Our customers are the schools that train crop-spraying pilots, and they buy from our catalogue. They don't want learners practising on a loaded sprayer, so we need a folding six-rotor drone of the sprayer class, fitted out as a trainer: same size and feel in the air, no tank or pump. Plan on 3,000 a year. It carries 10 kg, and that includes two of our 12-cell packs (44.4 V, XT90 plugs, each 160 x 100 mm and 170 mm tall). Take-off mass has to stay under 25 kg or the pilots need another licence. At 25 kg it should hover on 2.5 kW, and for a few seconds it should pull 1.8 times its weight, because learners need saving. It must hold position hands-off.

Open, it has to fit a 2.7 m practice pad, propellers turning. Folded, it goes in a van: inside a 1.25 m circle and no more than 720 mm high. One instructor does the folding, without tools, several times a day. Keep the propellers at least half a metre off the ground, since they land in stubble. They also land hard and bump into gateposts, and a bump shouldn't land on a motor. Expect dust, wet grass, a rinse at the end of the day, and anything from 0 to 40 °C.

On making it: we have mills, lathes, routers, sheet metal, welding and printing in house, plus a board assembly line. Our regular suppliers do moulding, casting, forging, extrusion, rubber, springs, plating and paint.

---

**What the brief turns into**

- Hover: 25 kg is 245 N, or 41 N a rotor.
- Recovery: 1.8 × 245 = 441 N in all, or 74 N a rotor.
- Steering: one rotor may peak at 150 N while the others idle. This sizes the arms.
- Payload: with all rotors at peak, 10 kg × 900 N / 25 kg = 360 N on its support.

**Span, hover power and the van**

1. **30 inch propellers, 822 mm from the centre.** Each sweeps 762 mm. Neighbouring shafts are also 822 mm apart, so the tips clear by 60 mm and the open span is 2,406 mm. Ideal hover power over six such discs is about 1,480 W; at 60% overall efficiency that is 2.5 kW. Propellers of 24 inches would need 25% more, 3.1 kW. With the same gap, 36 inch ones would span 2.86 m, too wide for the pad.

2. **Arms fold sideways.** Folding down would pack smaller, but the pods would hang 560 − 442 − 68 = 50 mm above the ground, down in the stubble. Each arm instead turns 114° about a vertical bolt 380 mm out and lies past its neighbour's fold, where a swivelling clip holds it. The folded circle is 1,121 mm.

**A fold that carries 66 N m and opens by hand**

3. **A threaded sleeve over two half shells.** At 150 N the fold sees 150 × 0.442 = 66 N m. If the hinge leaves took this alone, the outermost, 44 mm apart, would each carry up to 1.5 kN, or 76 MPa on a 5 mm bolt through 3.95 mm of nylon. A latch that leaves the moment there loses. Each hinge half therefore carries half of an M52 × 3 thread and of an 8° cone. The sleeve screws over both and wedges them together. Nine turns free it.

**Holding the arms in a moulded hub**

4. **40 × 37 mm tubes in 6061-T6.** The worst section is the inner tube's 5.1 mm peg hole at the outer root clamp: 150 N × 0.676 m = 101 N m on about 1,470 mm³, or 69 MPa against a yield near 275. The hole's edge sees about three times the plain tube's 60 MPa, or 180 MPa, so its fatigue life is to be worked out. Carbon would save about 0.8 kg, but the tubes are pressed, riveted and dowelled through a 1.5 mm wall, where aluminium yields locally and a laminate can split.

5. **Two cradles and two caps per arm.** The cradles are 46 mm apart, so the outer cap holds down 150 × 722 / 46 = 2.35 kN, ignoring the arm's weight. Its two M4 screws at 1.2 N m give about 3 kN when new. The nylon under them creeps, and arms for 32 inch propellers raise the pull to 150 × 773 / 46 = 2.52 kN, so the force left after warm storage is to be measured; if it falls short, the cradles must move apart. The caps are die-cast, 12 mm wide, with an arched crown. A peg on each clocks the tube.

**Motors and blades**

6. **Direct drive.** An 81 × 20 mm stator gives 0.095 N m/A, and there is no reducer.

| Case | Needs | Motor gives |
|---|---|---|
| Hover, 41 N | 1.6 N m | 2.5 N m rated |
| Recovery, 74 N | 2.9 N m | 6 N m peak |
| Steering, 150 N | 6 N m | 6 N m peak |

The lower of two 6901 bearings takes the thrust and a 20 N preload, 170 N at most, far below its static rating of about 1.4 kN.

7. **Folding blades on pins held at both ends.** A 65 g blade pulls 0.065 × 461² × 0.163 = 2.25 kN at 4,400 rpm. A pin held only in the hub would bend at about 2,250 × 5.9 / 50 = 265 MPa. A forged top plate holds its other end, and shear is then 22 MPa. Three rotors turn each way to balance torque.

8. **Motor and speed controller share a pod.** A die-cast mount and finned housing clamp the tube end between them. A rail 68 mm from the shaft stands outside the 44 mm radius of the motor bell, so with the propellers stopped and folded, a gatepost meets the rail before the motor.

**Packs, legs and ground**

9. **A bent sheet tray on four leaning legs.** Strap slots leave 170 mm for the 160 mm packs, and there is 189 mm up to the hub's belly. The tray is 2.5 mm 5052 and hangs on four M6 screws, 90 N each in the payload case. The legs are 20 × 17 mm tube and put the arms 560 mm up. Standing at 25 kg, each bends at 61 N × 0.186 m / 375 mm³ = 30 MPa.

**Wires, water and dust**

10. Two AWG12 and two AWG22 wires run inside each arm, with slack at the fold. The fold itself is open, so a rubber seal inside each inner tube keeps dirt out of the hub. Pods have an O-ring and a lead seal.

11. The packs plug in parallel; at rated motor load each plug carries 66 A of its 90, and the full 90 A for 10 s in a recovery. Some makers allow 90 A only briefly, so the plugs' heating is to be tested. The main supply has no fuse, since one that blew would drop the aircraft. Each arm's outlet must have its own instead, to be rated above the steering peak.

12. The deck carries the flight controller, power module, receiver and a satellite puck with compass for holding position.

13. The ASA canopy and nylon hub shrink differently. Its six screws sit in radial slots, 4.2 × 3.6 mm, which allow 0.6 mm each way.

**Making 3,000 a year**

- *Moulded PA6-GF30:* hub, hinges, sleeves, leg fittings, tray clamps, plug holders, blades. They need draft and even walls. Hinge sockets are bored, sleeve threads cut, and the hub's tube entries milled, which saves six side cores.
- *Other mouldings:* ASA canopy and covers; PA6 clips and guards, which must flex; PC lenses.
- *Die-cast A380, then drilled:* mounts, housings, root caps. Draft is mostly 2°.
- *Sawn and drilled 6061 tube:* arms, legs, skids.
- *Turned:* stator carriers, bells and cross spacers in 6061; shafts in 303 stainless.
- *Forged, then milled 6061:* propeller hubs and plates.
- *Flat work:* laser-cut and bent tray, milled laminate deck, die-cut gaskets, washers and thermal pads.
- *Pressed rubber:* seals, collars, skid caps, canopy gasket.
- *Bought:* wound stators, magnet rings, bearings, blade pins, O-rings, avionics, plugs, straps, fasteners. The boards are FR4.

**Assembly and service**

1. Set inserts and grommets in the hub; fit legs, plug holders, skids and tray.
2. Fit the power board and battery leads.
3. Build each motor, solder its controller, close the pod and try it on the bench.
4. Build each arm, draw the pod's leads through plugs first, clamp the pod, then lay the leads into the slit seal.
5. Slide each arm to its stop in the hub, tighten the caps to 1.2 N m and plug in its power lead.
6. Fit the deck, plug in the signal leads, then fit the canopy and covers. Check motor directions, then fit the propellers.

An arm comes out after the canopy and deck: four screws and its plugs.

**Check against the brief**

- 3,000 a year: the processes suit it; not costed.
- A sprayer's size and feel: no tank or pump is fitted; the buyer must name the sprayer to compare it with in flight.
- Packs: the tray takes both, 2 × 100 mm in 227 mm, but the battery leads have only about 24 mm under the hub to bend past the rear pack's top edge; to be tried. The 360 N payload case is to be proof-tested.
- Under 25 kg: probably missed, to be tested. The group estimate is 12.9 kg empty, so 22.9 kg loaded. A piece-by-piece estimate with aluminium tubes and wiring is nearer 15.3 kg, which would be 25.3 kg. So carbon tubes are needed: in the arms, for 25.3 − 0.8 = 24.5 kg, and in legs and skids, where 3.2 m of tube saves the 0.3 kg that larger blades and longer arms add. Joints that won't split them are to be worked out, and all other changes here must fit in the 0.5 kg left.
- 2.5 kW hover: estimated at 56 A × 44.4 V = 2.49 kW. That leaves little for losses, since six motors at 1.64 N m and about 2,300 rpm already give 2.36 kW; to be tested. At 90% for motor and controller it takes 2.36 / 0.9 = 2.62 kW, a miss, so the propellers must grow to 32 inches: 2.62 × 30 / 32 = 2.46 kW, on a span of 2 × 873 + 813 = 2,559 mm. Motor and controller must then reach 2.36 × 30 / 32 / 2.5 = 89%, to be measured.
- 1.8 times weight: estimated at 500 N, or 2.0 times, for 10 s; to be tested.
- Position hold: sensors fitted; to be tested.
- Open span: met, 2,406 mm, and 2,559 mm with 32 inch propellers.
- Folded: met, 1,121 mm circle and about 643 mm high. On the longer arms the pods fold to 526 mm from the centre, for 2 × (526 + 68) = 1,188 mm; their way past each other is to be checked.
- One person, no tools: drawn for it, in two rounds, but not yet shown. A folded arm lies where its neighbour stood, so all six first swing to about 85°, then to 114°. Sleeves, clips and blades all move by hand. The torque that frees a wedged, gritty sleeve and its thread's wear over several folds a day are to be measured; if it sticks, the cone must be steeper.
- Propellers half a metre up: met, about 600 mm at the lowest blade edge.
- Bumps: met only outboard and from the sides, and with the blades folded. The rail covers 180° of each pod. With 128°, a 100 mm gatepost from the side would meet the motor from 8 mm behind its shaft; now it must come 48 mm behind. A post there still meets the motor, so the pod clamp's ears must reach out to stop it first, and still clear the fold. In folding, the rail's end posts pass the neighbour's unscrewed sleeve by about 6 mm, so the rail stops there. Open blades reach 313 mm past it, and a blade that strikes a post must break before the motor's shaft bends. That and the rail's ends, 45° past its screws, are to be bump-tested.
- Hard landings: to be drop-tested. I would watch the 4 mm flanges of the leg sockets, whose stress at the landing load is to be worked out first.
- Dust, rinsing, 0 to 40 °C: to be tested.

Weak spots, all still open:

- The fold's half shell is 1.85 mm thick under its first thread groove. I estimate 100 MPa there at one rotor's peak, against about 110, and 32 inch propellers make it 100 × 74 / 66 = 112 MPa. Twofold strength needs 112 × 1.85 / 55 = 3.8 mm, and a larger thread and sleeve; the first fold made so gets a 74 N m proof load.
- Blades reach an estimated 80 MPa at the pin bore and need spin and fatigue tests. Twofold strength needs roots 9 × 80 / 55 = 13 mm thick, and longer pins.
- At 44.4 V the motor's no-load speed is 4,440 rpm, so the full 150 N needs a fresh pack. With 32 inch propellers it takes 4,400 × (30 / 32)² = 3,870 rpm; whether a low pack gives that under load is to be worked out, and the winding changed if not.
- Both packs must be equally charged, and the second plug is live once the first is in. An ideal diode per pack must keep current out of the other pack and the free plug. Unequal packs must also bar take-off, since the fuller one could feed all 180 A through its 90 A plug.
- There is no stop button; the pilot disarms by radio. A switch on the hub must lock the motors while anyone handles the aircraft, and free them only after a delay for stepping clear.

**Next**

1. Redraw the arms for 32 inch propellers first, and rework motor, fold and folded circle for them: the fold's 66 N m becomes 150 × 0.493 = 74 N m, and the motor's peak must rise from 6 to 6 × 32 / 30 = 6.4 N m.
2. Update the model below: it has none of these changes yet, and all of them hold up its release.

design.py (build123d, millimetres) builds the pieces and their assembly, and ends with product, the parts list, where each made piece names the folder of its shop programs. Its other words: bodies: what moves as one, the first standing still; joins: how the copies of a body hold; joints: a tree, each at 0 in the pose drawn; stops: copies that meet at the end of a range; order: each copy with the way it comes from, and how far; show: about six seconds of the product at work; carries: the load of its use; yearly: how many are made in a year; spec: the ratings, loads, sizes and flows of such a product; drives: what moves each axis; tools: tool points with their payload; balances: it walks, flies, swims or balances; harnesses: wires and cables with their ends, holds and runs, cut to length. Part 1 of 3:

FILE: design.py
import functools
import math

from build123d import *


# Layout. The nose points to +y. Hub, hinge and pod heights count from the arms' level.
ARMS = 6
ARM_PITCH = 360 / ARMS
ARM_Z = 560
FOLD_R = 380
ROTOR_R = 822
PROP_ANGLES = [76, -39, 70, -4, -37, 36]
DRAFT = 0.6
DIE_DRAFT = 2
FORGE_DRAFT, FORGE_STOCK = 3, 1
SLOPE = math.tan(math.radians(DRAFT))
LEAD_IN, BREAK = 0.8, 0.4
BOND, SNUG = 0.04, 0.03  # play on the diameter of a bonded seat, and of a pilot
M3, M4, M5, M6 = 3, 4, 5, 6
M3_CLEAR, M4_CLEAR, M5_CLOSE, M6_CLEAR = 3.4, 4.5, 5.1, 6.6
TAPPING_PILOT = 2.3
RIVET_D, RIVET_HOLE, RIVET_HEAD, RIVET_BULB = 3.2, 3.3, 6.7, 4.6
INSERT_D, INSERT_L, ROOT_INSERT_D, ROOT_INSERT_L = 4, 4, 5, 8  # M3 and M4

# Arm tubes, 40 x 37
ARM_D, ARM_WALL = 40, 1.5
SOCKET_D, OUTER_SOCKET_D = 40.1, 39.92  # the outer tube is pressed into its hinge
SOCKET_CORE_D = 39.8  # as moulded, before boring
INNER_TUBE_R, INNER_TUBE_L = 90, 274
OUTER_TUBE_L = 380

# Hub
HUB_HALF = [(38, -174), (53, -168), (117, -131), (134, -61), (172, -33), (172, 33), (134, 61), (115, 132), (53, 168), (38, 174)]
HUB_PLAN = HUB_HALF + [(-x, y) for x, y in reversed(HUB_HALF)]
HUB_FACE, HUB_END = HUB_HALF[4][0], HUB_HALF[-1][1]
HUB_BOTTOM, HUB_TOP = -32, 30
HUB_WALL, HUB_FLOOR_T, HUB_CORNER, HUB_EDGE = 2.4, 3, 8, 3
HUB_FLOOR = HUB_BOTTOM + HUB_FLOOR_T
RIB_T, RIB_TOP = 3.2, 26
RING_T, RING_HOLE_D = 4.4, 24
CHEEK_Y, CHEEK_TOP = 25.5, 16
CRADLES, CRADLE_T, CRADLE_TOP = [100, 146], 4, -3
ROOT_CLAMP_L, ROOT_CLAMP_W, ROOT_CLAMP_GAP, ROOT_CLAMP_HORN, ROOT_CLAMP_TOP = 62, 12, 1, 9, 23.5
ROOT_CROWN_L, ROOT_CROWN_TOP, ROOT_CROWN_DRAFT = 30, 25.5, 4  # it arches between the screws' heads, under the deck
ROOT_PEG_D, ROOT_PEG_L = 4.8, 2.5
CANOPY_SCREW_R = 158
BOSS_D, HEAD_POCKET_D = 8, 6.4
CANOPY_BOSS_Z = 36
DECK_Z, DECK_T = RIB_TOP, 4
DECK_SCREW_R, DECK_SCREW_ANGLES, DECK_NOSE_SCREW = 88.8, [30, 150, 210, 270, 330], (0, 141)
POWER_BOARD_D, POWER_BOARD_T, POWER_BOARD_Z = 120, 2, -21
POWER_BOARD_SCREWS = [(x, y) for x in (-38, 38) for y in (-38, 38)]
HATCH_D, BELLY_D, BELLY_SCREW_R = 70, 100, 43
LEAD_ANGLES, GROMMET_R, GROMMET_HOLE = [-30, 210], 74, 18
TERMINALS = [(x, y) for x in (9, -9) for y in (15, -15)]  # plus and minus; a lug that turns cannot reach the other pole
TERMINAL_HOLE, LUG_T = 6.4, 0.8
ARM_OUTLET_R, MODULE_OUTLET = 44, (0, -48)  # XT60 and XT30
AERIAL_GROMMETS, AERIAL_HOLE = [(-12, -128), (12, -128)], 6
PORT_W, PORT_H, PORT_Z = 40, 20, -9  # opening behind each end cover
COVER_W, COVER_H, COVER_T, COVER_SCREW_X = 68, 34, 2.2, 27
WINDOW = [(-8, 17), (8, 17), (11, 27), (-11, 27)]
TAIL_LENS_BACK = -5
HUB_MOUTH_D, HUB_MOUTH_END, HUB_LEAD_IN = 40.3, 152, 1
COVER_RIBS, COVER_RIB_PITCH, COVER_RIB_H = 9, 7.5, 2
COLLAR_D, COLLAR_L, COLLAR_BORE, COLLAR_RIBS = 53, 8, 39, 48
GASKET_T, GASKET_SQUEEZE, GASKET_LIP = 2, 0.4, 2.5
FOAM_T, FOAM_SEAT, FOAM_W = 1.5, 1, 4  # gaskets of the covers

# Canopy. Rows: y, the crown's height, then (x, z) of each crease from the middle outward.
CANOPY_RIM = HUB_TOP + GASKET_T - GASKET_SQUEEZE
CANOPY_WALL, CANOPY_DRAFT, CANOPY_SEAT_Z = 2.2, 12, 40
CANOPY_SLOT_L, CANOPY_SLOT_W = 4.2, 3.6  # ISO 273 coarse across; the screws' heads cover them
CANOPY_ROWS = [
    (-182, 39, (48, 38.6), (55, 38.2), (63, 38), (70, 37.6), (190, 36)),
    (-140, 53, (50, 50), (60, 46), (74, 44.5), (82, 42), (190, 36)),
    (-95, 65, (54, 61), (65, 54), (84, 51), (93, 46), (190, 37)),
    (-48, 74, (57, 70), (69, 61), (93, 56), (103, 49), (190, 38)),
    (0, 81, (58, 76), (71, 66), (96, 58), (108, 50), (190, 38)),
    (48, 83, (57, 79), (70, 68), (95, 59), (107, 50), (190, 38)),
    (95, 78, (54, 74), (66, 64), (86, 56), (97, 47), (190, 37)),
    (140, 63, (49, 59), (60, 52), (74, 47), (83, 42), (190, 36)),
    (182, 39, (44, 38.6), (53, 38.2), (62, 38), (70, 37.6), (190, 36)),
]
# Raised facets on each flank. Rows: y, the inner top corner, the outer top corner, the foot.
SHOULDER_ROWS = [(-4, (56, 62), (98, 46), (110, 30)), (22, (56, 76), (104, 61), (128, 30)), (62, (55, 77), (106, 60), (128, 30)),
                 (100, (52, 71), (92, 57), (114, 30)), (146, (46, 50), (66, 44), (84, 30))]
HIP_ROWS = [(-66, (80, 50), (90, 46), (104, 30)), (-26, (80, 59), (112, 54), (136, 30)), (34, (80, 60), (116, 54), (140, 30)), (62, (80, 52), (100, 44), (114, 30))]

# Fold; x counts from the pivot
PIVOT_Y, FOLD_ANGLE = 25, 114
LEAF_T, LEAF_PITCH, LEAF_R = 4.2, 8.8, 7
GUSSET_L, GUSSET_T = 14, 2.6
HINGE_START, FLANGE_BACK, FLANGE_FRONT = -67, -16, -12
HINGE_D = 47
FLANGE_HALF = [(32.6, 24.6), (10, 24.6), (4, 27.6), (-8.5, 27.6), (-24.5, 16.9), (-41.5, 16.9)]
FAN = [(FLANGE_BACK, 5), (FLANGE_FRONT, 5), (4, PIVOT_Y - 5.5), (0, PIVOT_Y + LEAF_R), (FLANGE_BACK, PIVOT_Y + LEAF_R)]  # the outermost leaves
FAN_RIBS, FAN_RIB_T, FAN_FLOOR = [0, 25, 50], 1.4, 22.4
HINGE_BOSS_X, HINGE_BOSS_D, HINGE_BOSS_TOP = -45, 12, 25.2
RIVET_ROWS = [-58, -32]
HINGE_RIVETS = [(x, a) for x in RIVET_ROWS for a in (-90, 0, 90)]  # x, and degrees from the top
WIRE_HOLE_D = 34
THREAD_D, THREAD_PITCH, THREAD_MINOR, THREAD_TIP, THREAD_PLAY = 52, 3, 49, 0.5, 0.2  # M52 x 3
THREAD_LASH = 0.24  # taken up when the sleeve is tight
OUTER_FACE, OUTER_TUBE_X, THREAD_START, THREAD_END, OUTER_END = 8, 11, 21, 36, 73
CONE_X, CONE_END, CONE_R, CONE_ANGLE = 12, 16.5, 27, 8  # the sleeve wedges both halves together on it, and locks itself
SHELL_R = 22.1  # inside radius of the half shell at its root
SHELL_PLAN = [(FLANGE_FRONT, -THREAD_D), (THREAD_END, -THREAD_D), (THREAD_END, -6), (THREAD_START + 2, -5.5), (CONE_END, -1), (FLANGE_FRONT, 0)]
OUTER_HINGE_D, HINGE_STOP_Y, OUTER_LEAF_R = 45, 25.4, 7.5
CROSS_BOLT_X, CROSS_BOLT_SEAT, CROSS_NUT_HOLE = 27, 21.5, 9.3
SPACER_D, SPACER_DOWEL_D, SPACER_L, SPACER_BREAK = 8.2, 7.5, 38, 0.2
SLEEVE_MOUTH, SLEEVE_END, SLEEVE_D, SLEEVE_NOSE_D, SLEEVE_BORE = 13, 73, 59, 49.5, 45.3
SLEEVE_RIBS = 30
SLEEVE_ROWS = [(19, 28.4, 29.3), (43, 27.9, 28.7), (61, 25.3, 26)]  # x, root and crest radius
SLEEVE_TURNS = 9
CLIP_Y, CLIP_REACH, CLIP_SWING = -36, 54, 178  # swung out by 144 degrees, it takes the neighbour's folded arm
CLIP_W, CLIP_WALL, CLIP_MOUTH = 14, 5, 36
CLIP_FORK, CLIP_EAR, CLIP_LUG_R, CLIP_LUG_T, CLIP_HOLE = 17, 4, 5, 6, 3.2

# Pod; x counts from the rotor's axis
POD_D, POD_ROOM_D, POD_WALL = 90, 82, 2.5
MOUNT_TOP = 6
HOUSING_BOTTOM, POD_BOSS_Z, FIN_BOTTOM, FIN_T, FIN_PITCH = -18.5, -21, -22.5, 2, 6
HOUSING_FLOOR = HOUSING_BOTTOM + POD_WALL
CLAMP_START, CLAMP_END, CLAMP_D, CLAMP_GAP = -95, -45.5, 46, 0.5
CLAMP_SCREWS = [(x, y) for x in (-89, -80) for y in (-26, 26)]
CLAMP_RIBS, CLAMP_HOOPS, CLAMP_SLIT_END = [-72, -67.5, -63, -58.5, -54], [-52, -47.8], -56
POD_NECK = [(-56, 23.5), (-45, 23.5, 25), (-26, 36.4)]  # the blend from clamp to disc
EAR_Y, EAR_TOP, EAR_BOTTOM = 30, 5, -7.5
POD_PIN_X, POD_PIN_HOLE = -70, 4
POD_SCREW_R, POD_BOSS_D = 39.5, 7.5
POD_SCREW_ANGLES = [45, -45, 135, -135]
O_RING_BORE, O_RING_CORD, O_GROOVE_W, O_GROOVE_H = 84, 1.5, 2, 1.15
LEAD_X, LEAD_Z, LEAD_NOTCH_R, LEAD_WALL, LEAD_BEAD, LEAD_SQUEEZE = -43.5, -7, 6, 5, 1.6, 0.4
PHASE_HOLE_AT, PHASE_HOLE_D, PHASE_CIRCLE_R, PHASE_BORE = (0, 33), 11, 2.4, 3.4
SEAL_D, SEAL_T, SEAL_WALL, SEAL_Z = 38.8, 12, 3, -6
SEAL_WEB_T, SEAL_SLIT, ROOT_SEAL_R = 6, 1, 106
POWER_WAY_D, SIGNAL_WAY_D, WAY_WEB = 4.3, 1.4, 1.2  # they grip silicone wires, AWG12 of 4.6 and AWG22 of 1.7
POD_WINDOW = [(-11, -9), (11, -9), (12.5, 0), (-12.5, 0)]
PAD_L, PAD_W, PAD_T = 56, 50, 2.5
ESC_D, ESC_T, ESC_Z, ESC_NOTCH_D = 77, 1.6, -13.7, 11
ESC_SCREWS = [(0, -33), (0, 33)]
GUARD_ARC = 180
GUARD_TOP_RAIL = [(57, 26), (68, 26), (67.8, 28.8), (57.2, 28.8)]
GUARD_BOTTOM_RAIL = [(50.2, -36), (53.8, -36), (54, -33), (50, -33)]
GUARD_FOOT = [(35.2, -24), (43.8, -24), (44, POD_BOSS_Z), (35, POD_BOSS_Z)]
GUARD_POST = [(40, -23.9), (47, -36), (57.5, -36), (61, 26), (57, 26), (54, -33), (50, -33), (44, POD_BOSS_Z), (40, POD_BOSS_Z)]
GUARD_POSTS = [(-86, 5), (-60, 5), (-17, 9), (17, 9), (60, 5), (86, 5)]  # degrees, width

# Motor: 81 x 20 outrunner, 36 slots, 42 poles
BELL_D, BELL_BOTTOM, BELL_SEAM, BELL_TOP = 88.6, 8, 35, 41
BELL_HUB_D, BELL_WEB_Z, BELL_SPIGOT_Z = 40, 35.3, 32.5
VENTS, VENT_W, VENT_START, VENT_TOP = 12, 12, 27, 37.5  # the vanes between them draw air up through the windings
YOKE_BORE, MAGNET_BORE, MAGNET_W, POLES = 85.6, 81.8, 5, 42
STATOR_D, STATOR_BORE, STATOR_Z, STATOR_H, SLOTS = 81, 44, 12, 20, 36
STATOR_YOKE_D, TOOTH_W, SHOE_W, SHOE_T = 56, 2.2, 5.4, 1.2
COIL_R, COIL_L, COIL_W, COIL_END = 33.5, 9.6, 4.8, 2.5
CARRIER_D, CARRIER_PILOT_D, CARRIER_BOTTOM, CARRIER_TOP, CARRIER_BORE, CARRIER_PCD = 50, 28, 4.8, 33, 22, 36
BEARING_BORE, BEARING_D, BEARING_W, BALL_D = 12, 24, 6, 2.8  # 6901, sealed, clearance C3
BEARING_SEAT_D = 23.98  # N7, tight up to 90 C; the rings go in with retaining compound
BEARING_LEVELS = [8, CARRIER_TOP - BEARING_W]
SHAFT_SEAT_D, SHAFT_PRESS_D, SHAFT_END = 11.99, 12.03, 5.5  # g6: it slides through the inner rings
SHAFT_HEAD_D, SHAFT_HEAD_H = 16, 2
GROOVE_D, GROOVE_W, CIRCLIP_T = 11.5, 1.1, 1  # DIN 471, 12 x 1

# Propeller, 30 inch: 150 N at 4,400 rpm. Blades are paired within 0.1 g, and each rotor is balanced with putty
PROP_PCD, PROP_FLANGE_D, PROP_FLANGE_T = 31, 41, 3
BLADE_PIVOT_X, POST_X, POST_D = 40, 23.5, 8
POST_THREAD_L, POST_DRILL_L = 9, 11
SEAT_D, SEAT_Z, PROP_ARM_W = 23, 47, 18
WASHER_D, WASHER_T = 22, 0.5
ROOT_D, ROOT_T, ROOT_BORE, ROOT_ROOM_D = 24, 9, 8.2, 25
ROOT_PLAY, ROOT_DRAFT = 0.2, 1.5
NECK_X, NECK_WAIST, NECK_BLEND = 12.5, [(4, 10.8), (4, -9.7)], 8  # the root keeps its full thickness out to the neck
NECK_ROOM_ANGLE, NECK_ROOM_W = 125, 18  # the seat opens to both sides of the post, for the neck of a folded blade
ROOT_GROOVE_R, ROOT_GROOVE_W, ROOT_WEB = 8.4, 2, 4.8  # coring on both faces, behind the pin only, so that it does not notch the neck
WAVE_D, WAVE_BORE, WAVE_T, WAVE_H = 15.6, 12.8, 0.2, 0.9  # 1.9 high when free, it presses with 20 N
WAVE_SEAT_D, WAVE_SEAT = 16, SEAT_Z + ROOT_PLAY - WAVE_H
BLADE_Z = SEAT_Z + ROOT_PLAY + WASHER_T + ROOT_T / 2
PLATE_Z, PLATE_T, PLATE_END_D, PLATE_WAIST = BLADE_Z + ROOT_T / 2 + WASHER_T, 2.5, 24, 16
PLATE_RIB_L, PLATE_RIB_W, PLATE_RIB_TOP = 96, 14, 5.2
PIN_D, PIN_OVERSIZE, PIN_L = 8, 0.01, 20  # ISO 2338, 8 m6 x 20, in double shear between hub and plate
PIN_SOCKET_D, PIN_SOCKET_L = 8.05, 4
# Rows: distance from the pivot, leading and trailing edge, thickness, land at the edges, pitch angle, camber
BLADE_ROWS = [
    (NECK_X, 11.5, -11.5, ROOT_T, ROOT_T, 0, 0), (18, 12.8, -14.5, 8.5, 6.4, 4, 0.1), (26, 15, -20, 7.5, 3.6, 12, 0.6), (40, 19.5, -29, 5.8, 1.4, 18, 1.4),
    (56, 23, -35, 5.1, 1, 19, 2), (68, 23.9, -35.5, 5, 1, 18.5, 2.1), (82, 24, -34, 4.9, 1, 17.5, 2.2), (100, 23.5, -32, 4.8, 1, 16.2, 2.2),
    (119, 23, -30, 4.6, 1, 15, 2.1), (164, 22, -25, 4.2, 1, 13, 1.8), (209, 20, -20, 3.6, 1, 11.5, 1.5), (254, 18, -16, 3, 1, 10.2, 1.2),
    (294, 16, -12, 2.5, 1, 9.2, 0.9), (322, 13, -9.5, 2, 1, 8.5, 0.6), (341, 6, -7, 1.5, 1, 8, 0.3),
]
# Flutes that core the neck's underside lengthwise, between ribs of its full depth. Rows: x, y, the floor's height
NECK_FLUTES = [
    [(0, ROOT_GROOVE_R, -ROOT_WEB / 2), (4, 7.5, -1.6), (9, 6, -0.2), (16, 6.4, 0.2), (24, 7.3, 1.3), (33, 7.6, 1.3), (44, 7.6, 1.2)],
    [(5, 0, -5), (7, 0, -0.8), (10, 0, 0), (16, 0, 0), (24, 0.3, 0.4), (33, 0.6, -0.3), (44, 1, -1)],
    [(0, -ROOT_GROOVE_R, -ROOT_WEB / 2), (4, -7.4, -1.6), (9, -5.8, -0.2), (16, -6.8, -0.2), (24, -7.4, -1.1), (33, -7, -2.7), (44, -7, -3.8)],
]
BLADE_CONING = 0.8
BLADE_SWING = (-113, 108.5)  # back and forward, until the root meets the hub's post

# Landing gear; lengths along a leg count from the skid's axis
LEG_D, LEG_WALL, LEG_BORE, LEG_CORE_D = 20, 1.5, 20.1, 19.8
LEG_LEAN, LEG_Y = 20, 70
SKID_X, SKID_L = 290, 568
CAP_D, CAP_L, CAP_END, CAP_BORE = 32, 80, 6, 19.4
SKID_Z = CAP_D / 2
LEG_SPAN = (ARM_Z + HUB_BOTTOM - SKID_Z) / math.cos(math.radians(LEG_LEAN))
FITTING_D, FITTING_PAD, FITTING_HOLE_D = 25.4, 13, 16.6
TEE_L, TEE_H, TEE_SEAT, TEE_BOLT_Z, TEE_BOLT_Y = 46, 44, 12, 32, 16
LEG_L = 525
LEG_SOCKET_L, LEG_BOLT_Z = 40, -28
LEG_FLANGE_L, LEG_FLANGE_W, LEG_FLANGE_T = 36, 48, 4
LEG_FLANGE_SCREWS = [(x, y) for x in (-11, 11) for y in (-18, 18)]
LEG_TOP_X = SKID_X - LEG_SPAN * math.sin(math.radians(LEG_LEAN))
TRAY_Z, TRAY_T, TRAY_BEND_R = 331, 2.5, 2.5
TRAY_X, TRAY_Y, TRAY_LIP_X, TRAY_WING_Y = 142, 116, 106, 88
TRAY_LIP_H, TRAY_WING_H, TRAY_BOLT_Z, TRAY_CORNER = 19, 26, 16, 4
TRAY_VENTS, TRAY_VENT_L, TRAY_VENT_W = [(x, y) for x in (-38, 38) for y in range(-90, 91, 30)], 56, 9
TRAY_CLAMP_AT, TRAY_CLAMP_L, TRAY_CLAMP_D, TRAY_CLAMP_W, TRAY_CLAMP_WALL = 357, 30, 27, 18, 4
NUT_TRAP_W = 10.6
PINCH_X, PINCH_Z, PINCH_EAR, PINCH_SLIT = 17, 8, 5, 2
STRAP_X, STRAP_Y, STRAP_W, STRAP_T, STRAP_SLOT = 88, 52, 38, 1.5, 6
STRAP_TAIL = 160  # the spare length, doubled back under the tray
STRAP_LIE = TRAY_T + STRAP_T
STRAP_SLACK = [(STRAP_X - 1.5, 9, 3), (112, 14, 7), (108, 36, 9), (80, 30, 14), (62, STRAP_LIE, 12), (26, STRAP_LIE, 16), (-4, 40, 16), (-32, 28, 20),
               (-46, STRAP_LIE, 8), (-60, STRAP_LIE, 6), (-70, 22, 7), (1.5 - STRAP_X, 20, 7)]
HOLDER_AT, HOLDER_TURN, HOLDER_L, HOLDER_WALL, HOLDER_SCREW_X = 450, 30, 12, 2.4, -15.8
PLUG_X, PLUG_T, PLUG_W, PLUG_L, PLUG_RECESS = -27, 10, 21, 32, 2  # XT90

# Avionics: length, width, height and place on the deck
CONTROLLER, CONTROLLER_AT = (46, 72, 18), (0, 0)
POWER_MODULE, POWER_MODULE_AT = (40, 34, 12), (-36, -84)
RECEIVER, RECEIVER_AT = (30, 34, 12), (30, -84)
PUCK_D, PUCK_H, PUCK_AT = 62, 14, (0, 104)
LAMP = (24, 12, 7)
AERIAL_D, AERIAL_TIP = 1.8, 18
SOCKETS = {"Dupont 3": (7.8, 2.8, 6), "JST GH 2": (4, 4.4, 3), "JST GH 3": (5.2, 4.4, 3), "JST GH 4": (6.4, 4.4, 3),
           "JST GH 6": (9, 4.4, 3), "U.FL": (3.2, 3.2, 0.8)}  # width, height, depth
# Ports: the plug, the side in degrees, the place along that side
CONTROLLER_PORTS = {"M1": ("Dupont 3", 0, 0), "M2": ("Dupont 3", 0, 14), "M3": ("Dupont 3", 180, -14), "M4": ("Dupont 3", 180, 0),
                    "M5": ("Dupont 3", 180, 14), "M6": ("Dupont 3", 0, -14), "GNSS": ("JST GH 6", 90, 0), "PMU": ("JST GH 6", 270, -13),
                    "RC": ("JST GH 3", 270, 5), "LINK": ("JST GH 4", 270, 15), "AMPS": ("JST GH 2", 0, 26)}
POWER_MODULE_PORTS = {"FC": ("JST GH 6", 90, -10), "LED": ("JST GH 4", 270, 10)}
RECEIVER_PORTS = {"RC": ("JST GH 3", 90, 7), "LINK": ("JST GH 4", 90, -4), "ANT1": ("U.FL", 180, 8), "ANT2": ("U.FL", 0, -8)}
DECK_HOLE_AT, DECK_HOLE_W, DECK_HOLE_L = (-2, -68), 20, 30
DECK_HALF = [(62, -104), (62, -62), (90, -52), (90, 52), (46, 80), (30, 128), (8, 147)]
DECK_SLOT_X, DECK_SLOT_W, DECK_SLOT_L = 61, 26, 72

BASE = (Align.CENTER, Align.CENTER, Align.MIN)
CUT = Mode.SUBTRACT
KEEP = Mode.INTERSECT


def polar(r, degrees):
    return r * math.cos(math.radians(degrees)), r * math.sin(math.radians(degrees))


def corners(x0, x1, y0, y1):
    return [(x0, y0), (x1, y0), (x1, y1), (x0, y1)]


def inset(points, by):
    """The polygon with every side moved inward."""
    flat = [Vector(*p[:2]) for p in points]
    turn = math.copysign(1, sum(a.cross(b).Z for a, b in zip(flat, flat[1:] + flat[:1])))
    moved = []
    for k, p in enumerate(flat):
        m, n = (Vector(0, 0, turn).cross(side).normalized() for side in (p - flat[k - 1], flat[(k + 1) % len(flat)] - p))
        q = p + (m + n) * (by / (1 + m.dot(n)))
        moved.append((q.X, q.Y, *points[k][2:]))
    return moved


def outline(points, plane=Plane.XY, radius=0):
    """A sketch through corners (u, v) or (u, v, radius)."""
    with BuildSketch(plane) as sketch:
        Polygon(*[p[:2] for p in points], align=None)
        for u, v, *own in points:
            if r := own[0] if own else radius:
                fillet(sketch.vertices().sort_by_distance((u, v, 0))[0], r)
    return sketch.sketch


def drafted(points, start, end, radius=0, plane=Plane.XY, draft=DRAFT):
    """A prism that has the outline at start and narrows toward end."""
    narrow = inset(points, abs(end - start) * math.tan(math.radians(draft)))
    with BuildPart() as prism:
        loft([outline(points, plane.offset(start), radius), outline(narrow, plane.offset(end), radius)], ruled=True)
    return prism.part


def parted(points, length, radius=0, plane=Plane.XY, draft=DRAFT):
    """A prism that is drafted both ways from its middle plane."""
    ends = inset(points, length / 2 * math.tan(math.radians(draft)))
    with BuildPart() as prism:
        loft([outline(p, plane.offset(at), radius) for p, at in ((ends, -length / 2), (points, 0), (ends, length / 2))], ruled=True)
    return prism.part


def turned(points, arc=360):
    """A profile of (r, z) revolved about Z, evenly to both sides of +x."""
    with BuildPart() as body:
        revolve(outline(points, Plane.XZ.rotated((0, 0, -arc / 2))), Axis.Z, arc)
    return body.part


def barrel(points):
    """A profile of (x, r) revolved about X."""
    with BuildPart() as body:
        revolve(outline(points), Axis.X)
    return body.part


def rod(d, z0, z1, mode=Mode.ADD):
    with Locations((0, 0, min(z0, z1))):
        Cylinder(d / 2, abs(z1 - z0), align=BASE, mode=mode)


def boss(d, root, tip, mode=Mode.ADD, draft=DRAFT):
    """A drafted boss or core pin, d across at its tip."""
    wide = d / 2 + abs(tip - root) * math.tan(math.radians(draft))
    with Locations((0, 0, min(root, tip))):
        Cone(*((wide, d / 2) if tip > root else (d / 2, wide)), abs(tip - root), align=BASE, mode=mode)


def waisted_hole(d, length, draft=DRAFT):
    """A hole formed by two core pins that meet in the middle."""
    for way in (-1, 1):
        boss(d, way * length / 2, 0, CUT, draft)


def drilled_seat(seat, mouth):
    """The bore for a leg, with the ledge that a 118 degree drill leaves."""
    point = math.copysign((LEG_BORE / 2 - 4) / math.tan(math.radians(59)), seat - mouth)
    return turned([(0, mouth), (LEG_BORE / 2, mouth), (LEG_BORE / 2, seat), (4, seat + point), (0, seat + point)])


def facing(at, way):
    """A place whose z axis points along way."""
    return Plane(origin=at, z_dir=way).location


def end_face(end, z=PORT_Z):
    """The hub's drafted tail (-1) or nose (1) face at a height: x across, y up, z outward."""
    return Plane(origin=(0, end * (HUB_END - (HUB_TOP - z) * SLOPE), z), x_dir=(-end, 0, 0), z_dir=(0, end, -SLOPE))


def port_place(sizes, port):
    """The mouth of a module's socket, x outward."""
    _, side, along = port
    return Rot(0, 0, side) * Pos(sizes[side // 90 % 2] / 2, along, sizes[2] / 2)


RIVET_SEAT_R = {x: HINGE_D / 2 + (x - HINGE_START) * SLOPE for x in RIVET_ROWS}
RIVET_SEATS = [Rot(-a, 0, 0) * Pos(x, 0, RIVET_SEAT_R[x]) for x, a in HINGE_RIVETS]
CROSS_NUT_SEAT = CROSS_BOLT_SEAT - SPACER_L
SPACER_SHOULDER = math.sqrt((ARM_D / 2 - ARM_WALL) ** 2 - (SPACER_D / 2) ** 2)
POD_SCREWS = [polar(POD_SCREW_R, a) for a in POD_SCREW_ANGLES]
PHASE_WAYS = [polar(PHASE_CIRCLE_R, 120 * k + 120) for k in (1, 2, 3)]
POWER_WAY_PITCH, SIGNAL_WAY_PITCH = POWER_WAY_D + WAY_WEB, SIGNAL_WAY_D + WAY_WEB
SIGNAL_WAY_OFFSET = (POWER_WAY_PITCH + SIGNAL_WAY_PITCH) / 2
CARRIER_SCREWS = [polar(CARRIER_PCD / 2, 45 + 90 * k) for k in range(4)]
PROP_SCREWS = [polar(PROP_PCD / 2, 45 + 90 * k) for k in range(4)]
BELLY_SCREWS = [polar(BELLY_SCREW_R, 90 * k) for k in range(4)]
DECK_SCREWS = [polar(DECK_SCREW_R, a) for a in DECK_SCREW_ANGLES] + [DECK_NOSE_SCREW]
ROOT_BOSSES = [(x, y) for x in CRADLES for y in (-CHEEK_Y, CHEEK_Y)]
GROMMETS = [polar(GROMMET_R, a) for a in LEAD_ANGLES]
LEG_SCREWS = [(side * (LEG_TOP_X + x), side * (at + y)) for side in (1, -1) for at in (-LEG_Y, LEG_Y) for x, y in LEG_FLANGE_SCREWS]
LEG_SOCKET_SEAT = TEE_SEAT + LEG_L - LEG_SPAN
LEVEL = Rot(0, LEG_LEAN, 0)  # turns a leg's frame back upright
TRAY_FACE = Pos(0, 0, -TRAY_CLAMP_AT) * LEVEL * Pos(TRAY_X - SKID_X, 0, TRAY_Z + TRAY_BOLT_Z - SKID_Z)  # the tray's bolt, seen from its clamp


# Hub and covers


@functools.cache
def hub_outside():
    with BuildPart() as body:
        add(drafted(HUB_PLAN, HUB_TOP, HUB_BOTTOM, HUB_CORNER))
        fillet(body.edges().group_by(Axis.Z)[0], HUB_EDGE)
    return body.part


@functools.cache
def hub_room():
    """The inside of the tub, between its ring wall, socket ribs and bosses"""
    half = RIB_T / 2
    root = HUB_FLOOR - 1
    with BuildPart() as cage:
        for x in CRADLES:
            add(drafted(corners(x - CRADLE_T / 2, x + CRADLE_T / 2, -CHEEK_Y, CHEEK_Y), root, CRADLE_TOP))
        add(barrel(corners(0, HUB_FACE, 0, ARM_D / 2)), mode=CUT)
        for y in (-CHEEK_Y, CHEEK_Y):
            add(drafted(corners(INNER_TUBE_R - RING_T + 1, HUB_FACE, y - half, y + half), root, CHEEK_TOP))
        add(drafted(corners(CANOPY_SCREW_R - half, CANOPY_SCREW_R + half, -CHEEK_Y - 1, CHEEK_Y + 1), root, RIB_TOP))
        with Locations(*ROOT_BOSSES):
            boss(2 * ROOT_INSERT_D, root, CHEEK_TOP)
            rod(ROOT_INSERT_D, CHEEK_TOP - ROOT_INSERT_L - 1.5, CHEEK_TOP, CUT)
        with Locations((CANOPY_SCREW_R, 0)):
            boss(BOSS_D + 1, root, CANOPY_BOSS_Z)
            boss(INSERT_D - 0.8, CANOPY_BOSS_Z, 8, CUT)
            rod(INSERT_D, CANOPY_BOSS_Z - INSERT_L - 1, CANOPY_BOSS_Z, CUT)
    ring = [tuple(Vector(INNER_TUBE_R - RING_T / 2, y).rotate(Axis.Z, k * ARM_PITCH))[:2] for k in range(ARMS) for y in (-CHEEK_Y, CHEEK_Y)]
    with BuildPart() as room:
        add(drafted(inset(HUB_PLAN, HUB_WALL - 10 * SLOPE), HUB_TOP + 10, HUB_FLOOR, HUB_CORNER))
        fillet(room.edges().group_by(Axis.Z)[0], 1.2)
        add(drafted(inset(ring, -RING_T / 2), root, RIB_TOP), mode=CUT)
        add(drafted(inset(ring, RING_T / 2), HUB_FLOOR, RIB_TOP, RING_T, draft=-DRAFT))
        with PolarLocations(0, ARMS):
            add(cage.part, mode=CUT)
        with Locations(*DECK_SCREWS):
            boss(BOSS_D, root, DECK_Z, CUT)
            boss(INSERT_D - 0.8, DECK_Z, 6)
            rod(INSERT_D, DECK_Z - INSERT_L - 1, DECK_Z)
        with Locations(*POWER_BOARD_SCREWS):
            boss(BOSS_D - 1, root, POWER_BOARD_Z, CUT)
            rod(TAPPING_PILOT, HUB_FLOOR - 0.5, POWER_BOARD_Z)
        with Locations(*BELLY_SCREWS):
            boss(BOSS_D - 1, root, HUB_FLOOR + 4, CUT)
        with GridLocations(2 * COVER_SCREW_X, 2 * (HUB_END - 3.9), 2, 2):  # ribs for the end covers' screws
            add(drafted(corners(-2.8, 2.8, -2.1, 2.1), root, PORT_Z + 3.5), mode=CUT)
    return room.part


def hub_side_cores(end):
    """The cable port and screw holes in the tail or nose wall, and the tail's lamp window."""
    with BuildPart() as cores:
        wall = Plane(origin=(0, end * HUB_END, 0), x_dir=(-end, 0, 0), z_dir=(0, end, 0))
        add(drafted(corners(-PORT_W / 2, PORT_W / 2, PORT_Z - PORT_H / 2, PORT_Z + PORT_H / 2), 2, -6, 4, wall))
        with Locations(*[wall.location * Pos(x, PORT_Z) for x in (-COVER_SCREW_X, COVER_SCREW_X)]):
            rod(TAPPING_PILOT, -6, 2)
        if end < 0:
            add(drafted(WINDOW, 2, -6, 1.5, wall))
    return cores.part


@functools.cache
def hub_moulding():
    with BuildPart() as hub:
        add(hub_outside())
        with PolarLocations(CANOPY_SCREW_R, ARMS):
            rod(BOSS_D + 4, HUB_TOP, CANOPY_BOSS_Z + 1)
        add(hub_room(), mode=CUT)
        rod(HATCH_D, HUB_BOTTOM, HUB_FLOOR, CUT)
        for places, d in ((GROMMETS, GROMMET_HOLE), (AERIAL_GROMMETS, AERIAL_HOLE), (LEG_SCREWS, M4_CLEAR)):
            with Locations(*places):
                rod(d, HUB_BOTTOM, HUB_FLOOR, CUT)
        with Locations(*BELLY_SCREWS):
            rod(TAPPING_PILOT, HUB_BOTTOM, HUB_FLOOR + 4, CUT)
        with Locations(*DECK_SCREWS):  # the tall bosses are cored from both ends
            boss(INSERT_D, HUB_BOTTOM, 3, CUT)
        with PolarLocations(CANOPY_SCREW_R, ARMS):
            boss(ROOT_INSERT_D, HUB_BOTTOM, 5, CUT)
        with PolarLocations(0, ARMS):
            with Locations(*ROOT_BOSSES):
                boss(ROOT_INSERT_D, HUB_BOTTOM, 4, CUT)
        for end in (-1, 1):
            add(hub_side_cores(end), mode=CUT)
    return hub.part


def make_hub():
    with BuildPart() as hub:
        add(hub_moulding())
        r = HUB_MOUTH_D / 2
        with PolarLocations(0, ARMS):  # the ways for tubes and leads are milled, in place of six slanting side cores
            add(barrel([(HUB_MOUTH_END, 0), (HUB_MOUTH_END, r), (HUB_FACE - HUB_LEAD_IN, r), (HUB_FACE, r + HUB_LEAD_IN), (HUB_FACE, 0)]), mode=CUT)
            with Locations(facing((INNER_TUBE_R, 0, SEAL_Z), (1, 0, 0))):
                rod(RING_HOLE_D, -RING_T, 0, CUT)
    return hub.part


def canopy_roof(drop):
    """The crown with its creases and the raised facets of its flanks, lowered by drop."""
    sections = []
    for y, crown, *creases in CANOPY_ROWS:
        right = [(x, z - drop) for x, z in creases]
        left = [(-x, z) for x, z in reversed(right)]
        with BuildSketch(Plane.XZ.offset(-y)) as section:
            with BuildLine():
                ThreePointArc(left[-1], (0, crown - drop), right[0])
                Polyline(*right, (right[-1][0], 10), (left[0][0], 10), *left)
            make_face()
        sections.append(section.sketch)
    with BuildPart() as roof:
        loft(sections)
        for rows in (SHOULDER_ROWS, HIP_ROWS):
            for side in (-1, 1):
                loft([outline([(side * (x - drop / 3), z - drop) for x, z in (inner, outer, foot, (inner[0], foot[1]))], Plane.XZ.offset(-y))
                      for y, inner, outer, foot in rows], ruled=True)
    return roof.part


@functools.cache
def canopy_outside():
    with BuildPart() as body:
        add(canopy_roof(0))
        add(drafted(HUB_PLAN, CANOPY_RIM, CANOPY_RIM + 55, HUB_CORNER, draft=CANOPY_DRAFT), mode=KEEP)
        with PolarLocations(CANOPY_SCREW_R, ARMS):
            boss(HEAD_POCKET_D + 1, CANOPY_SEAT_Z + 14, CANOPY_SEAT_Z, CUT, draft=20)
    return body.part


@functools.cache
def canopy_room():
    with BuildPart() as room:
        add(canopy_roof(CANOPY_WALL))
        add(drafted(inset(HUB_PLAN, CANOPY_WALL), CANOPY_RIM, CANOPY_RIM + 55, HUB_CORNER, draft=CANOPY_DRAFT), mode=KEEP)
        with PolarLocations(CANOPY_SCREW_R, ARMS):
            boss(BOSS_D + 2, CANOPY_SEAT_Z + 14, CANOPY_BOSS_Z, CUT, draft=18)
    return room.part


def canopy_slots():
    """Radial slots let canopy and hub shrink and grow unequally, and their flanks centre the canopy"""
    with BuildPart() as slots:
        with BuildSketch(Plane.XY.offset(CANOPY_BOSS_Z)):
            with PolarLocations(CANOPY_SCREW_R, ARMS):
                SlotOverall(CANOPY_SLOT_L, CANOPY_SLOT_W)
        extrude(amount=CANOPY_SEAT_Z - CANOPY_BOSS_Z)
    return slots.part


def make_canopy():
    with BuildPart() as canopy:
        add(canopy_outside())
        add(canopy_room(), mode=CUT)
        add(canopy_slots(), mode=CUT)
    return canopy.part


def make_canopy_gasket():
    with BuildPart() as gasket:
        extrude(outline(inset(HUB_PLAN, 0.2), radius=HUB_CORNER), GASKET_T)
        extrude(outline(inset(HUB_PLAN, HUB_WALL + 0.1), radius=HUB_CORNER), -GASKET_LIP)
        extrude(outline(inset(HUB_PLAN, HUB_WALL + 1.6), radius=HUB_CORNER), GASKET_LIP, both=True, mode=CUT)
    return gasket.part


def port_outline(margin):
    return [(x, y, 4) for x, y in corners(-PORT_W / 2 - margin, PORT_W / 2 + margin, -PORT_H / 2 - margin, PORT_H / 2 + margin)]


def make_end_cover():
    with BuildPart() as cover:
        add(drafted(corners(-COVER_W / 2, COVER_W / 2, -COVER_H / 2, COVER_H / 2), 0, COVER_T, 4, draft=2))
        chamfer(cover.edges().group_by(Axis.Z)[-1], 0.6)
        with GridLocations(COVER_RIB_PITCH, 1, COVER_RIBS, 1):
            add(drafted(corners(-0.8, 0.8, -15.5, -3.2), COVER_T, COVER_T + COVER_RIB_H, draft=5))
        with GridLocations(2 * COVER_SCREW_X, 1, 2, 1):
            rod(M3_CLEAR, 0, COVER_T, CUT)
        extrude(outline(port_outline(FOAM_W + 0.2)), FOAM_SEAT, mode=CUT)
    return cover.part


def make_end_gasket():
    with BuildPart() as gasket:
        extrude(outline(port_outline(FOAM_W)), FOAM_T)
        extrude(outline(port_outline(0)), FOAM_T, mode=CUT)
    return gasket.part


def make_belly_gasket():
    with BuildPart() as gasket:
        rod(HATCH_D + 2 * FOAM_W, 0, FOAM_T)
        rod(HATCH_D, 0, FOAM_T, CUT)
    return gasket.part


def make_belly_cover():
    r, seat, dish = HATCH_D / 2, HATCH_D / 2 + FOAM_W + 0.2, 3
    with BuildPart() as cover:
        add(turned([(0, dish), (r - dish, dish), (r - FOAM_SEAT, FOAM_SEAT), (seat, FOAM_SEAT), (seat, 0), (BELLY_D / 2, 0),
                    (BELLY_D / 2 - 0.4, COVER_T), (r + 0.7, COVER_T), (r - dish + 0.7, dish + COVER_T), (0, dish + COVER_T)]))
        with Locations(*BELLY_SCREWS):
            rod(M3_CLEAR, 0, COVER_T, CUT)
    return cover.part


def make_tail_lens():
    with BuildPart() as lens:
        add(drafted(inset(WINDOW, 0.15), -3, 0.8, 1.5))
        add(drafted(corners(-13, 13, WINDOW[0][1] - 2, WINDOW[2][1]), TAIL_LENS_BACK, -2.75, 1))
        add(drafted(inset(WINDOW, 2), TAIL_LENS_BACK, -1.4, 1, draft=2), mode=CUT)
    return lens.part


def make_deck():
    with BuildPart() as deck:
        extrude(outline(DECK_HALF + [(-x, y) for x, y in reversed(DECK_HALF)], radius=6), DECK_T)
        with BuildSketch():
            with GridLocations(2 * DECK_SLOT_X, 1, 2, 1):
                RectangleRounded(DECK_SLOT_W, DECK_SLOT_L, 8)
            with Locations(DECK_HOLE_AT):
                RectangleRounded(DECK_HOLE_W, DECK_HOLE_L, 8)
            with Locations(*DECK_SCREWS):
                Circle(M3_CLEAR / 2)
        extrude(amount=DECK_T, mode=CUT)
    return deck.part

def make_socket_collar():
    r, bore = COLLAR_D / 2, COLLAR_BORE / 2
    with BuildPart() as collar:
        add(turned([(bore, 0), (r, 0), (r - 0.4, COLLAR_L, 2), (bore, COLLAR_L)]))
        with PolarLocations(r, COLLAR_RIBS):
            boss(1.6, COLLAR_L, 1, CUT, 3)
    return collar.part


@functools.cache
def root_clamp_casting():
    """It draws the tube down into its cradle, and its peg clocks it"""
    half, r, reach = ROOT_CLAMP_W / 2, ARM_D / 2, ROOT_CROWN_L / 2
    with BuildPart() as clamp:
        with BuildSketch(Plane.YZ):
            with BuildLine():
                arch = ThreePointArc((-reach, ROOT_CLAMP_TOP), (0, ROOT_CROWN_TOP), (reach, ROOT_CLAMP_TOP))
                Line(arch @ 1, arch @ 0)
            make_face()
        extrude(amount=half, both=True)
        add(drafted(corners(-half, half, -ARM_D, ARM_D), ROOT_CLAMP_TOP, DECK_Z, draft=ROOT_CROWN_DRAFT), mode=KEEP)
        add(drafted(corners(-half, half, -ROOT_CLAMP_L / 2, ROOT_CLAMP_L / 2), ROOT_CLAMP_TOP, ROOT_CLAMP_HORN, 3, draft=DIE_DRAFT))
        foot = CHEEK_TOP + ROOT_CLAMP_GAP
        for side in (-1, 1):
            extrude(outline([(side * (r - 0.5), 0), (side * (r + 0.1), foot, 1), (side * ARM_D, foot), (side * ARM_D, 0)], Plane.YZ), half, both=True, mode=CUT)
        add(barrel(corners(-half, half, 0, r)), mode=CUT)
        boss(ROOT_PEG_D, r, r - ROOT_PEG_L, draft=DIE_DRAFT)
    return clamp.part


def make_root_clamp():
    with BuildPart() as clamp:
        add(root_clamp_casting())
        with GridLocations(1, 2 * CHEEK_Y, 1, 2):
            rod(M4_CLEAR, CHEEK_TOP, ROOT_CLAMP_TOP, CUT)
    return clamp.part


# Arms


def tube(d, wall, length):
    with BuildPart() as stock:
        with BuildSketch(Plane.YZ):
            Circle(d / 2)
            Circle(d / 2 - wall, mode=CUT)
        extrude(amount=length)
    return stock.part


# Holes in the tubes: distance from the first end, degrees from the top, and in the arms their diameter
INNER_TUBE_HOLES = [*((r - INNER_TUBE_R, 0, M5_CLOSE) for r in CRADLES), *((FOLD_R + x - INNER_TUBE_R, a, RIVET_HOLE) for x, a in HINGE_RIVETS)]
OUTER_TUBE_HOLES = [(CROSS_BOLT_X - OUTER_TUBE_X, 0, SPACER_DOWEL_D), (CROSS_BOLT_X - OUTER_TUBE_X, 180, CROSS_NUT_HOLE),
                    (ROTOR_R + POD_PIN_X - FOLD_R - OUTER_TUBE_X, 0, POD_PIN_HOLE)]
LEG_HOLES = [(TEE_BOLT_Z - TEE_SEAT, 0), (LEG_SPAN + LEG_BOLT_Z - TEE_SEAT, 90)]
SKID_HOLES = [(SKID_L / 2 + way * (LEG_Y + TEE_BOLT_Y), 0) for way in (-1, 1)]


def arm_tube(length, holes):
    with BuildPart() as arm:
        add(tube(ARM_D, ARM_WALL, length))
        for x, angle, d in holes:
            with Locations(Rot(-angle, 0, 0) * Pos(x, 0)):
                rod(d, 0, ARM_D, CUT)
    return arm.part


def make_inner_tube():
    return arm_tube(INNER_TUBE_L, INNER_TUBE_HOLES)


def make_outer_tube():
    return arm_tube(OUTER_TUBE_L, OUTER_TUBE_HOLES)


def make_cross_spacer():
    """It takes the cross bolt's whole pull, and its end dowels tube and hinge together"""
    bore, r, dowel = M5_CLOSE / 2, SPACER_D / 2, (SPACER_DOWEL_D - SNUG) / 2
    with BuildPart() as spacer:
        add(turned([(bore, CROSS_NUT_SEAT), (r, CROSS_NUT_SEAT), (r, SPACER_SHOULDER), (dowel, SPACER_SHOULDER), (dowel, CROSS_BOLT_SEAT - SPACER_BREAK),
                    (dowel - SPACER_BREAK, CROSS_BOLT_SEAT), (bore, CROSS_BOLT_SEAT)]))
    return spacer.part


def tapered_leaf(plan, thickness):
    """A leaf that stands out from the inner hinge's flange."""
    with BuildPart() as leaf:
        extrude(outline(plan), thickness, both=True)
        add(drafted(corners(-HINGE_D, HINGE_D, -thickness / 2, thickness / 2), FLANGE_FRONT, OUTER_FACE, plane=Plane.YZ), mode=KEEP)
    return leaf.part


def lug(y, r, thickness):
    lean = (r - FLANGE_FRONT) * SLOPE
    return tapered_leaf([(FLANGE_FRONT, y - r - lean), (r, y - r, r - 0.2), (r, y + r, r - 0.2), (FLANGE_FRONT, y + r + lean)], thickness)


def shell_r(x):
    return SHELL_R + (x - FLANGE_FRONT) * SLOPE


def cone_r(x):
    return CONE_R - (x - CONE_X) * math.tan(math.radians(CONE_ANGLE))


def cone_x(r):
    return CONE_X + (CONE_R - r) / math.tan(math.radians(CONE_ANGLE))


def socket_core(mouth, bottom):
    """The drafted core of a tube socket, with its lead-in."""
    way, r = math.copysign(1, bottom - mouth), SOCKET_CORE_D / 2
    return barrel([(mouth, 0), (mouth, r + LEAD_IN), (mouth + way * LEAD_IN, r), (bottom, r - abs(bottom - mouth) * SLOPE), (bottom, 0)])


def thread_grooves(bottom, mouth, width, start, end):
    """Cuts a right-handed 60 degree groove about X, turn by turn; it has that width at the radius bottom."""
    flank = abs(mouth - bottom) * math.tan(math.radians(30))
    section = outline([(bottom, -width / 2), (bottom, width / 2), (mouth, width / 2 + flank), (mouth, -width / 2 - flank)], Plane.XZ)
    with BuildPart(mode=Mode.PRIVATE) as turn:
        sweep(section, Edge.make_helix(THREAD_PITCH, THREAD_PITCH, bottom), is_frenet=True)
    for k in range(math.ceil((end - start) / THREAD_PITCH)):
        add(Pos(start + k * THREAD_PITCH, 0) * Rot(0, 90, 0) * turn.part, mode=CUT)


def hinge_thread():
    thread_grooves(THREAD_MINOR / 2 - THREAD_PLAY, THREAD_D / 2 + 0.1, THREAD_TIP + 1.7 * THREAD_PLAY, THREAD_START - THREAD_PITCH / 2, THREAD_END + THREAD_PITCH / 2)


def hinge_gussets():
    """They lead the pull of the four outermost leaves past the flange into the socket."""
    with BuildPart() as gussets:
        for k in (-2.5, -1.5, 1.5, 2.5):
            z = k * LEAF_PITCH
            foot = math.sqrt((HINGE_D / 2) ** 2 - z ** 2)
            loft([outline(corners(0, reach, z - t / 2, z + t / 2), Plane.YZ.offset(x))
                  for x, reach, t in ((FLANGE_BACK, PIVOT_Y + LEAF_R - 1, GUSSET_T), (FLANGE_BACK - GUSSET_L, foot + 3, GUSSET_T - 0.4))], ruled=True)
    return gussets.part


def fan_pockets():
    """The hollows between the ribs that fan out from the pivot."""
    with BuildPart() as pockets:
        with BuildSketch(Plane.XY.offset(FAN_FLOOR)):
            add(outline(inset(FAN, FAN_RIB_T)))
            with Locations((0, PIVOT_Y)):
                Circle(LEAF_R - 0.5, mode=CUT)
                for angle in FAN_RIBS:
                    Rectangle(2 * HINGE_D, FAN_RIB_T, rotation=angle, mode=CUT)
        extrude(amount=2 * LEAF_T)
        mirror(about=Plane.XY)
    return pockets.part


@functools.cache
def inner_hinge_moulding():
    r, crest = HINGE_D / 2, THREAD_D / 2
    with BuildPart() as hinge:
        add(barrel([(FLANGE_FRONT, SHELL_R), (THREAD_END, shell_r(THREAD_END)), (THREAD_END, crest - 1), (THREAD_END - 1, crest),
                    (cone_x(crest), crest), (CONE_X, CONE_R), (FLANGE_FRONT, CONE_R + (CONE_X - FLANGE_FRONT) * SLOPE)]))
        extrude(outline(SHELL_PLAN), THREAD_D, both=True, mode=KEEP)  # the half shell
        hinge_thread()
        add(drafted(FLANGE_HALF + [(y, -z) for y, z in reversed(FLANGE_HALF)], FLANGE_BACK, FLANGE_FRONT, 0.8, Plane.YZ))
        add(barrel([(HINGE_START, 0), (HINGE_START, r, 0.8), (FLANGE_BACK, r + (FLANGE_BACK - HINGE_START) * SLOPE), (FLANGE_BACK, 0)]))
        with Locations(*[(0, 0, (k - 2.5) * LEAF_PITCH) for k in range(6)]):
            add(lug(PIVOT_Y, LEAF_R, LEAF_T))
        add(hinge_gussets())
        with Locations((0, 0, -2.5 * LEAF_PITCH), (0, 0, 2.5 * LEAF_PITCH)):
            add(tapered_leaf([*FAN[1:3], (FLANGE_FRONT, PIVOT_Y)], LEAF_T))
        add(fan_pockets(), mode=CUT)
        with Locations((HINGE_BOSS_X, 0)):
            boss(HINGE_BOSS_D, ARM_D / 2, HINGE_BOSS_TOP, draft=3)
        with Locations(*[(0, 0, way * (CLIP_FORK - 0.2 - CLIP_LUG_T / 2)) for way in (-1, 1)]):
            add(lug(CLIP_Y, CLIP_LUG_R, CLIP_LUG_T))
        with Locations((0, 0, -4), (0, 0, 4)):
            add(lug(CLIP_Y, CLIP_LUG_R, CLIP_LUG_T / 2))
        add(socket_core(HINGE_START, FLANGE_BACK), mode=CUT)
        add(barrel([(FLANGE_BACK, 0), (FLANGE_BACK, WIRE_HOLE_D / 2), (FLANGE_FRONT, WIRE_HOLE_D / 2 + 1), (FLANGE_FRONT, 0)]), mode=CUT)
    return hinge.part


def make_inner_hinge():
    with BuildPart() as hinge:
        add(inner_hinge_moulding())
        add(barrel(corners(HINGE_START, FLANGE_BACK, 0, SOCKET_D / 2)), mode=CUT)
        with Locations(*RIVET_SEATS):
            rod(RIVET_HOLE, -6, 1, CUT)
        with Locations((0, PIVOT_Y)):
            rod(M5_CLOSE, -HINGE_D, HINGE_D, CUT)
        with Locations((0, CLIP_Y)):
            rod(CLIP_HOLE, -CLIP_FORK, CLIP_FORK, CUT)
    return hinge.part


def cross_bolt_cores():
    """The pocket for the cross bolt's head, and the trap for its nut."""
    with BuildPart() as cores:
        with Locations((CROSS_BOLT_X, 0)):
            boss(10, THREAD_D, CROSS_BOLT_SEAT, draft=1)
            add(drafted([polar(4.8, 60 * k) for k in range(6)], CROSS_NUT_SEAT, -THREAD_D, draft=-1))
            rod(SPACER_DOWEL_D - 1, CROSS_NUT_SEAT, CROSS_BOLT_SEAT)
    return cores.part


def outer_hinge_core():
    with BuildPart() as core:
        add(socket_core(OUTER_END, OUTER_TUBE_X))
        add(barrel([(OUTER_FACE - 1, 0), (OUTER_FACE - 1, WIRE_HOLE_D / 2), (OUTER_TUBE_X, WIRE_HOLE_D / 2 + 1), (OUTER_TUBE_X, 0)]))
    return core.part


@functools.cache
def outer_hinge_moulding():
    r, crest, play = OUTER_HINGE_D / 2, THREAD_D / 2, 0.05
    height = 2 * LEAF_PITCH + LEAF_T / 2
    with BuildPart() as leaf:
        with BuildSketch():
            with Locations((0, PIVOT_Y)):
                Circle(OUTER_LEAF_R)
            Polygon((-0.5, PIVOT_Y - 7.4), (OUTER_FACE + 1, PIVOT_Y - 7.6), (OUTER_FACE + 2.5, PIVOT_Y), (5, PIVOT_Y + 5.5), align=None)
        extrude(amount=LEAF_T, both=True)
        add(parted(corners(-2 * LEAF_R, 2 * LEAF_R, -LEAF_T / 2, LEAF_T / 2), 4 * LEAF_R, plane=Plane.XZ.offset(-PIVOT_Y)), mode=KEEP)
    with BuildPart() as hinge:
        add(barrel([(CONE_X - BREAK, 0), (CONE_X - BREAK, SHELL_R), (CONE_X, CONE_R), (CONE_END, cone_r(CONE_END)), (CONE_END + BREAK, SHELL_R),
                    (THREAD_START - 2, SHELL_R), (THREAD_START, crest), (THREAD_END - 1, crest), (THREAD_END + 2, r), (THREAD_END + 2, 0)]))
        extrude(outline(corners(0, OUTER_END, 0, THREAD_D)), THREAD_D, both=True, mode=KEEP)  # the other half of cone and thread
        hinge_thread()
        with Locations(*[(0, 0, (k - 1.5) * LEAF_PITCH) for k in range(4)]):  # cored out between the leaves
            add(drafted(corners(CONE_X - 1, CONE_END + 1, -2.4, 2.4), -CONE_R, 0, plane=Plane.XZ), mode=CUT)
        add(barrel([(OUTER_FACE - 1, 0), (OUTER_FACE - 1, shell_r(OUTER_FACE - 1) - play), (THREAD_END + 3, shell_r(THREAD_END + 3) - play),
                    (THREAD_END + 15, r), (OUTER_END - LEAD_IN, r), (OUTER_END, r - LEAD_IN), (OUTER_END, 0)]))
        add(drafted(corners(OUTER_FACE - 1, CONE_X, -height - 0.5, height + 0.5), -4, -HINGE_STOP_Y, plane=Plane.XZ))  # its edge is the folded stop
        extrude(outline([(0, -THREAD_D), (OUTER_FACE + (PIVOT_Y + THREAD_D) * SLOPE, -THREAD_D), (OUTER_FACE - 5 * SLOPE, PIVOT_Y + 5), (0, PIVOT_Y + 5)]),
                THREAD_D, both=True, mode=CUT)
        with Locations(*[(0, 0, (k - 2) * LEAF_PITCH) for k in range(5)]):
            add(leaf.part)
        add(outer_hinge_core(), mode=CUT)
        add(cross_bolt_cores(), mode=CUT)
    return hinge.part


def make_outer_hinge():
    with BuildPart() as hinge:
        add(outer_hinge_moulding())
        add(barrel(corners(OUTER_TUBE_X, OUTER_END, 0, OUTER_SOCKET_D / 2)), mode=CUT)
        with Locations((CROSS_BOLT_X, 0)):
            rod(SPACER_DOWEL_D, 0, CROSS_BOLT_SEAT, CUT)
        with Locations((0, PIVOT_Y)):
            rod(M5_CLOSE, -HINGE_D, HINGE_D, CUT)
    return hinge.part


SLEEVE_THREAD_END, SLEEVE_RELIEF = THREAD_END + 7, 7
SLEEVE_CORE_D, SLEEVE_CLEAR_D = 47.6, 52.6
SLEEVE_SEAT = [(SLEEVE_MOUTH, cone_r(SLEEVE_MOUTH)), (cone_x(SLEEVE_CLEAR_D / 2), SLEEVE_CLEAR_D / 2), (THREAD_START + 1, SLEEVE_CLEAR_D / 2)]


def sleeve_core():
    r, core, seat = SLEEVE_BORE / 2, SLEEVE_CORE_D / 2, THREAD_D / 2
    return barrel([(SLEEVE_MOUTH, 0), (SLEEVE_MOUTH, seat), (THREAD_START, seat - 0.5), (THREAD_START + 1, core + 0.4), (THREAD_END + 12, core),
                   (THREAD_END + 22, r + 0.2), (SLEEVE_END, r), (SLEEVE_END, 0)])


@functools.cache
def sleeve_moulding():
    first, last = SLEEVE_ROWS[0][0], SLEEVE_ROWS[-1][0]
    sections = []
    for x, root, crest in SLEEVE_ROWS:
        star = [polar(r, 360 * (k + share) / SLEEVE_RIBS) for k in range(SLEEVE_RIBS) for r, share in ((root, 0), (crest, 0.3), (root, 0.6))]
        sections.append(outline(star, Plane.YZ.offset(x)))
    with BuildPart() as sleeve:
        loft(sections, ruled=True)
        add(barrel([(SLEEVE_MOUTH, 0), (SLEEVE_MOUTH, SLEEVE_D / 2 + 0.1), (first, SLEEVE_D / 2), (first, 0)]))
        add(barrel([(last, 0), (last, SLEEVE_NOSE_D / 2 + 0.2), (SLEEVE_END, SLEEVE_NOSE_D / 2, 1), (SLEEVE_END, 0)]))
        add(sleeve_core(), mode=CUT)
    return sleeve.part


def sleeve_thread_room():
    major, clear, relief = THREAD_D / 2 + THREAD_PLAY, SLEEVE_CLEAR_D / 2, SLEEVE_THREAD_END - SLEEVE_RELIEF
    with BuildPart() as nut:
        add(barrel(corners(SLEEVE_SEAT[-1][0], relief, THREAD_MINOR / 2, major + 1)))
        thread_grooves(major, THREAD_MINOR / 2 - 0.2, THREAD_TIP, THREAD_START - THREAD_PITCH + THREAD_LASH, relief + THREAD_PITCH / 2)
    with BuildPart() as room:
        add(barrel([(SLEEVE_MOUTH, 0), *SLEEVE_SEAT[:-1], (SLEEVE_THREAD_END, clear), (SLEEVE_THREAD_END, 0)]))
        add(nut.part, mode=CUT)
    return room.part
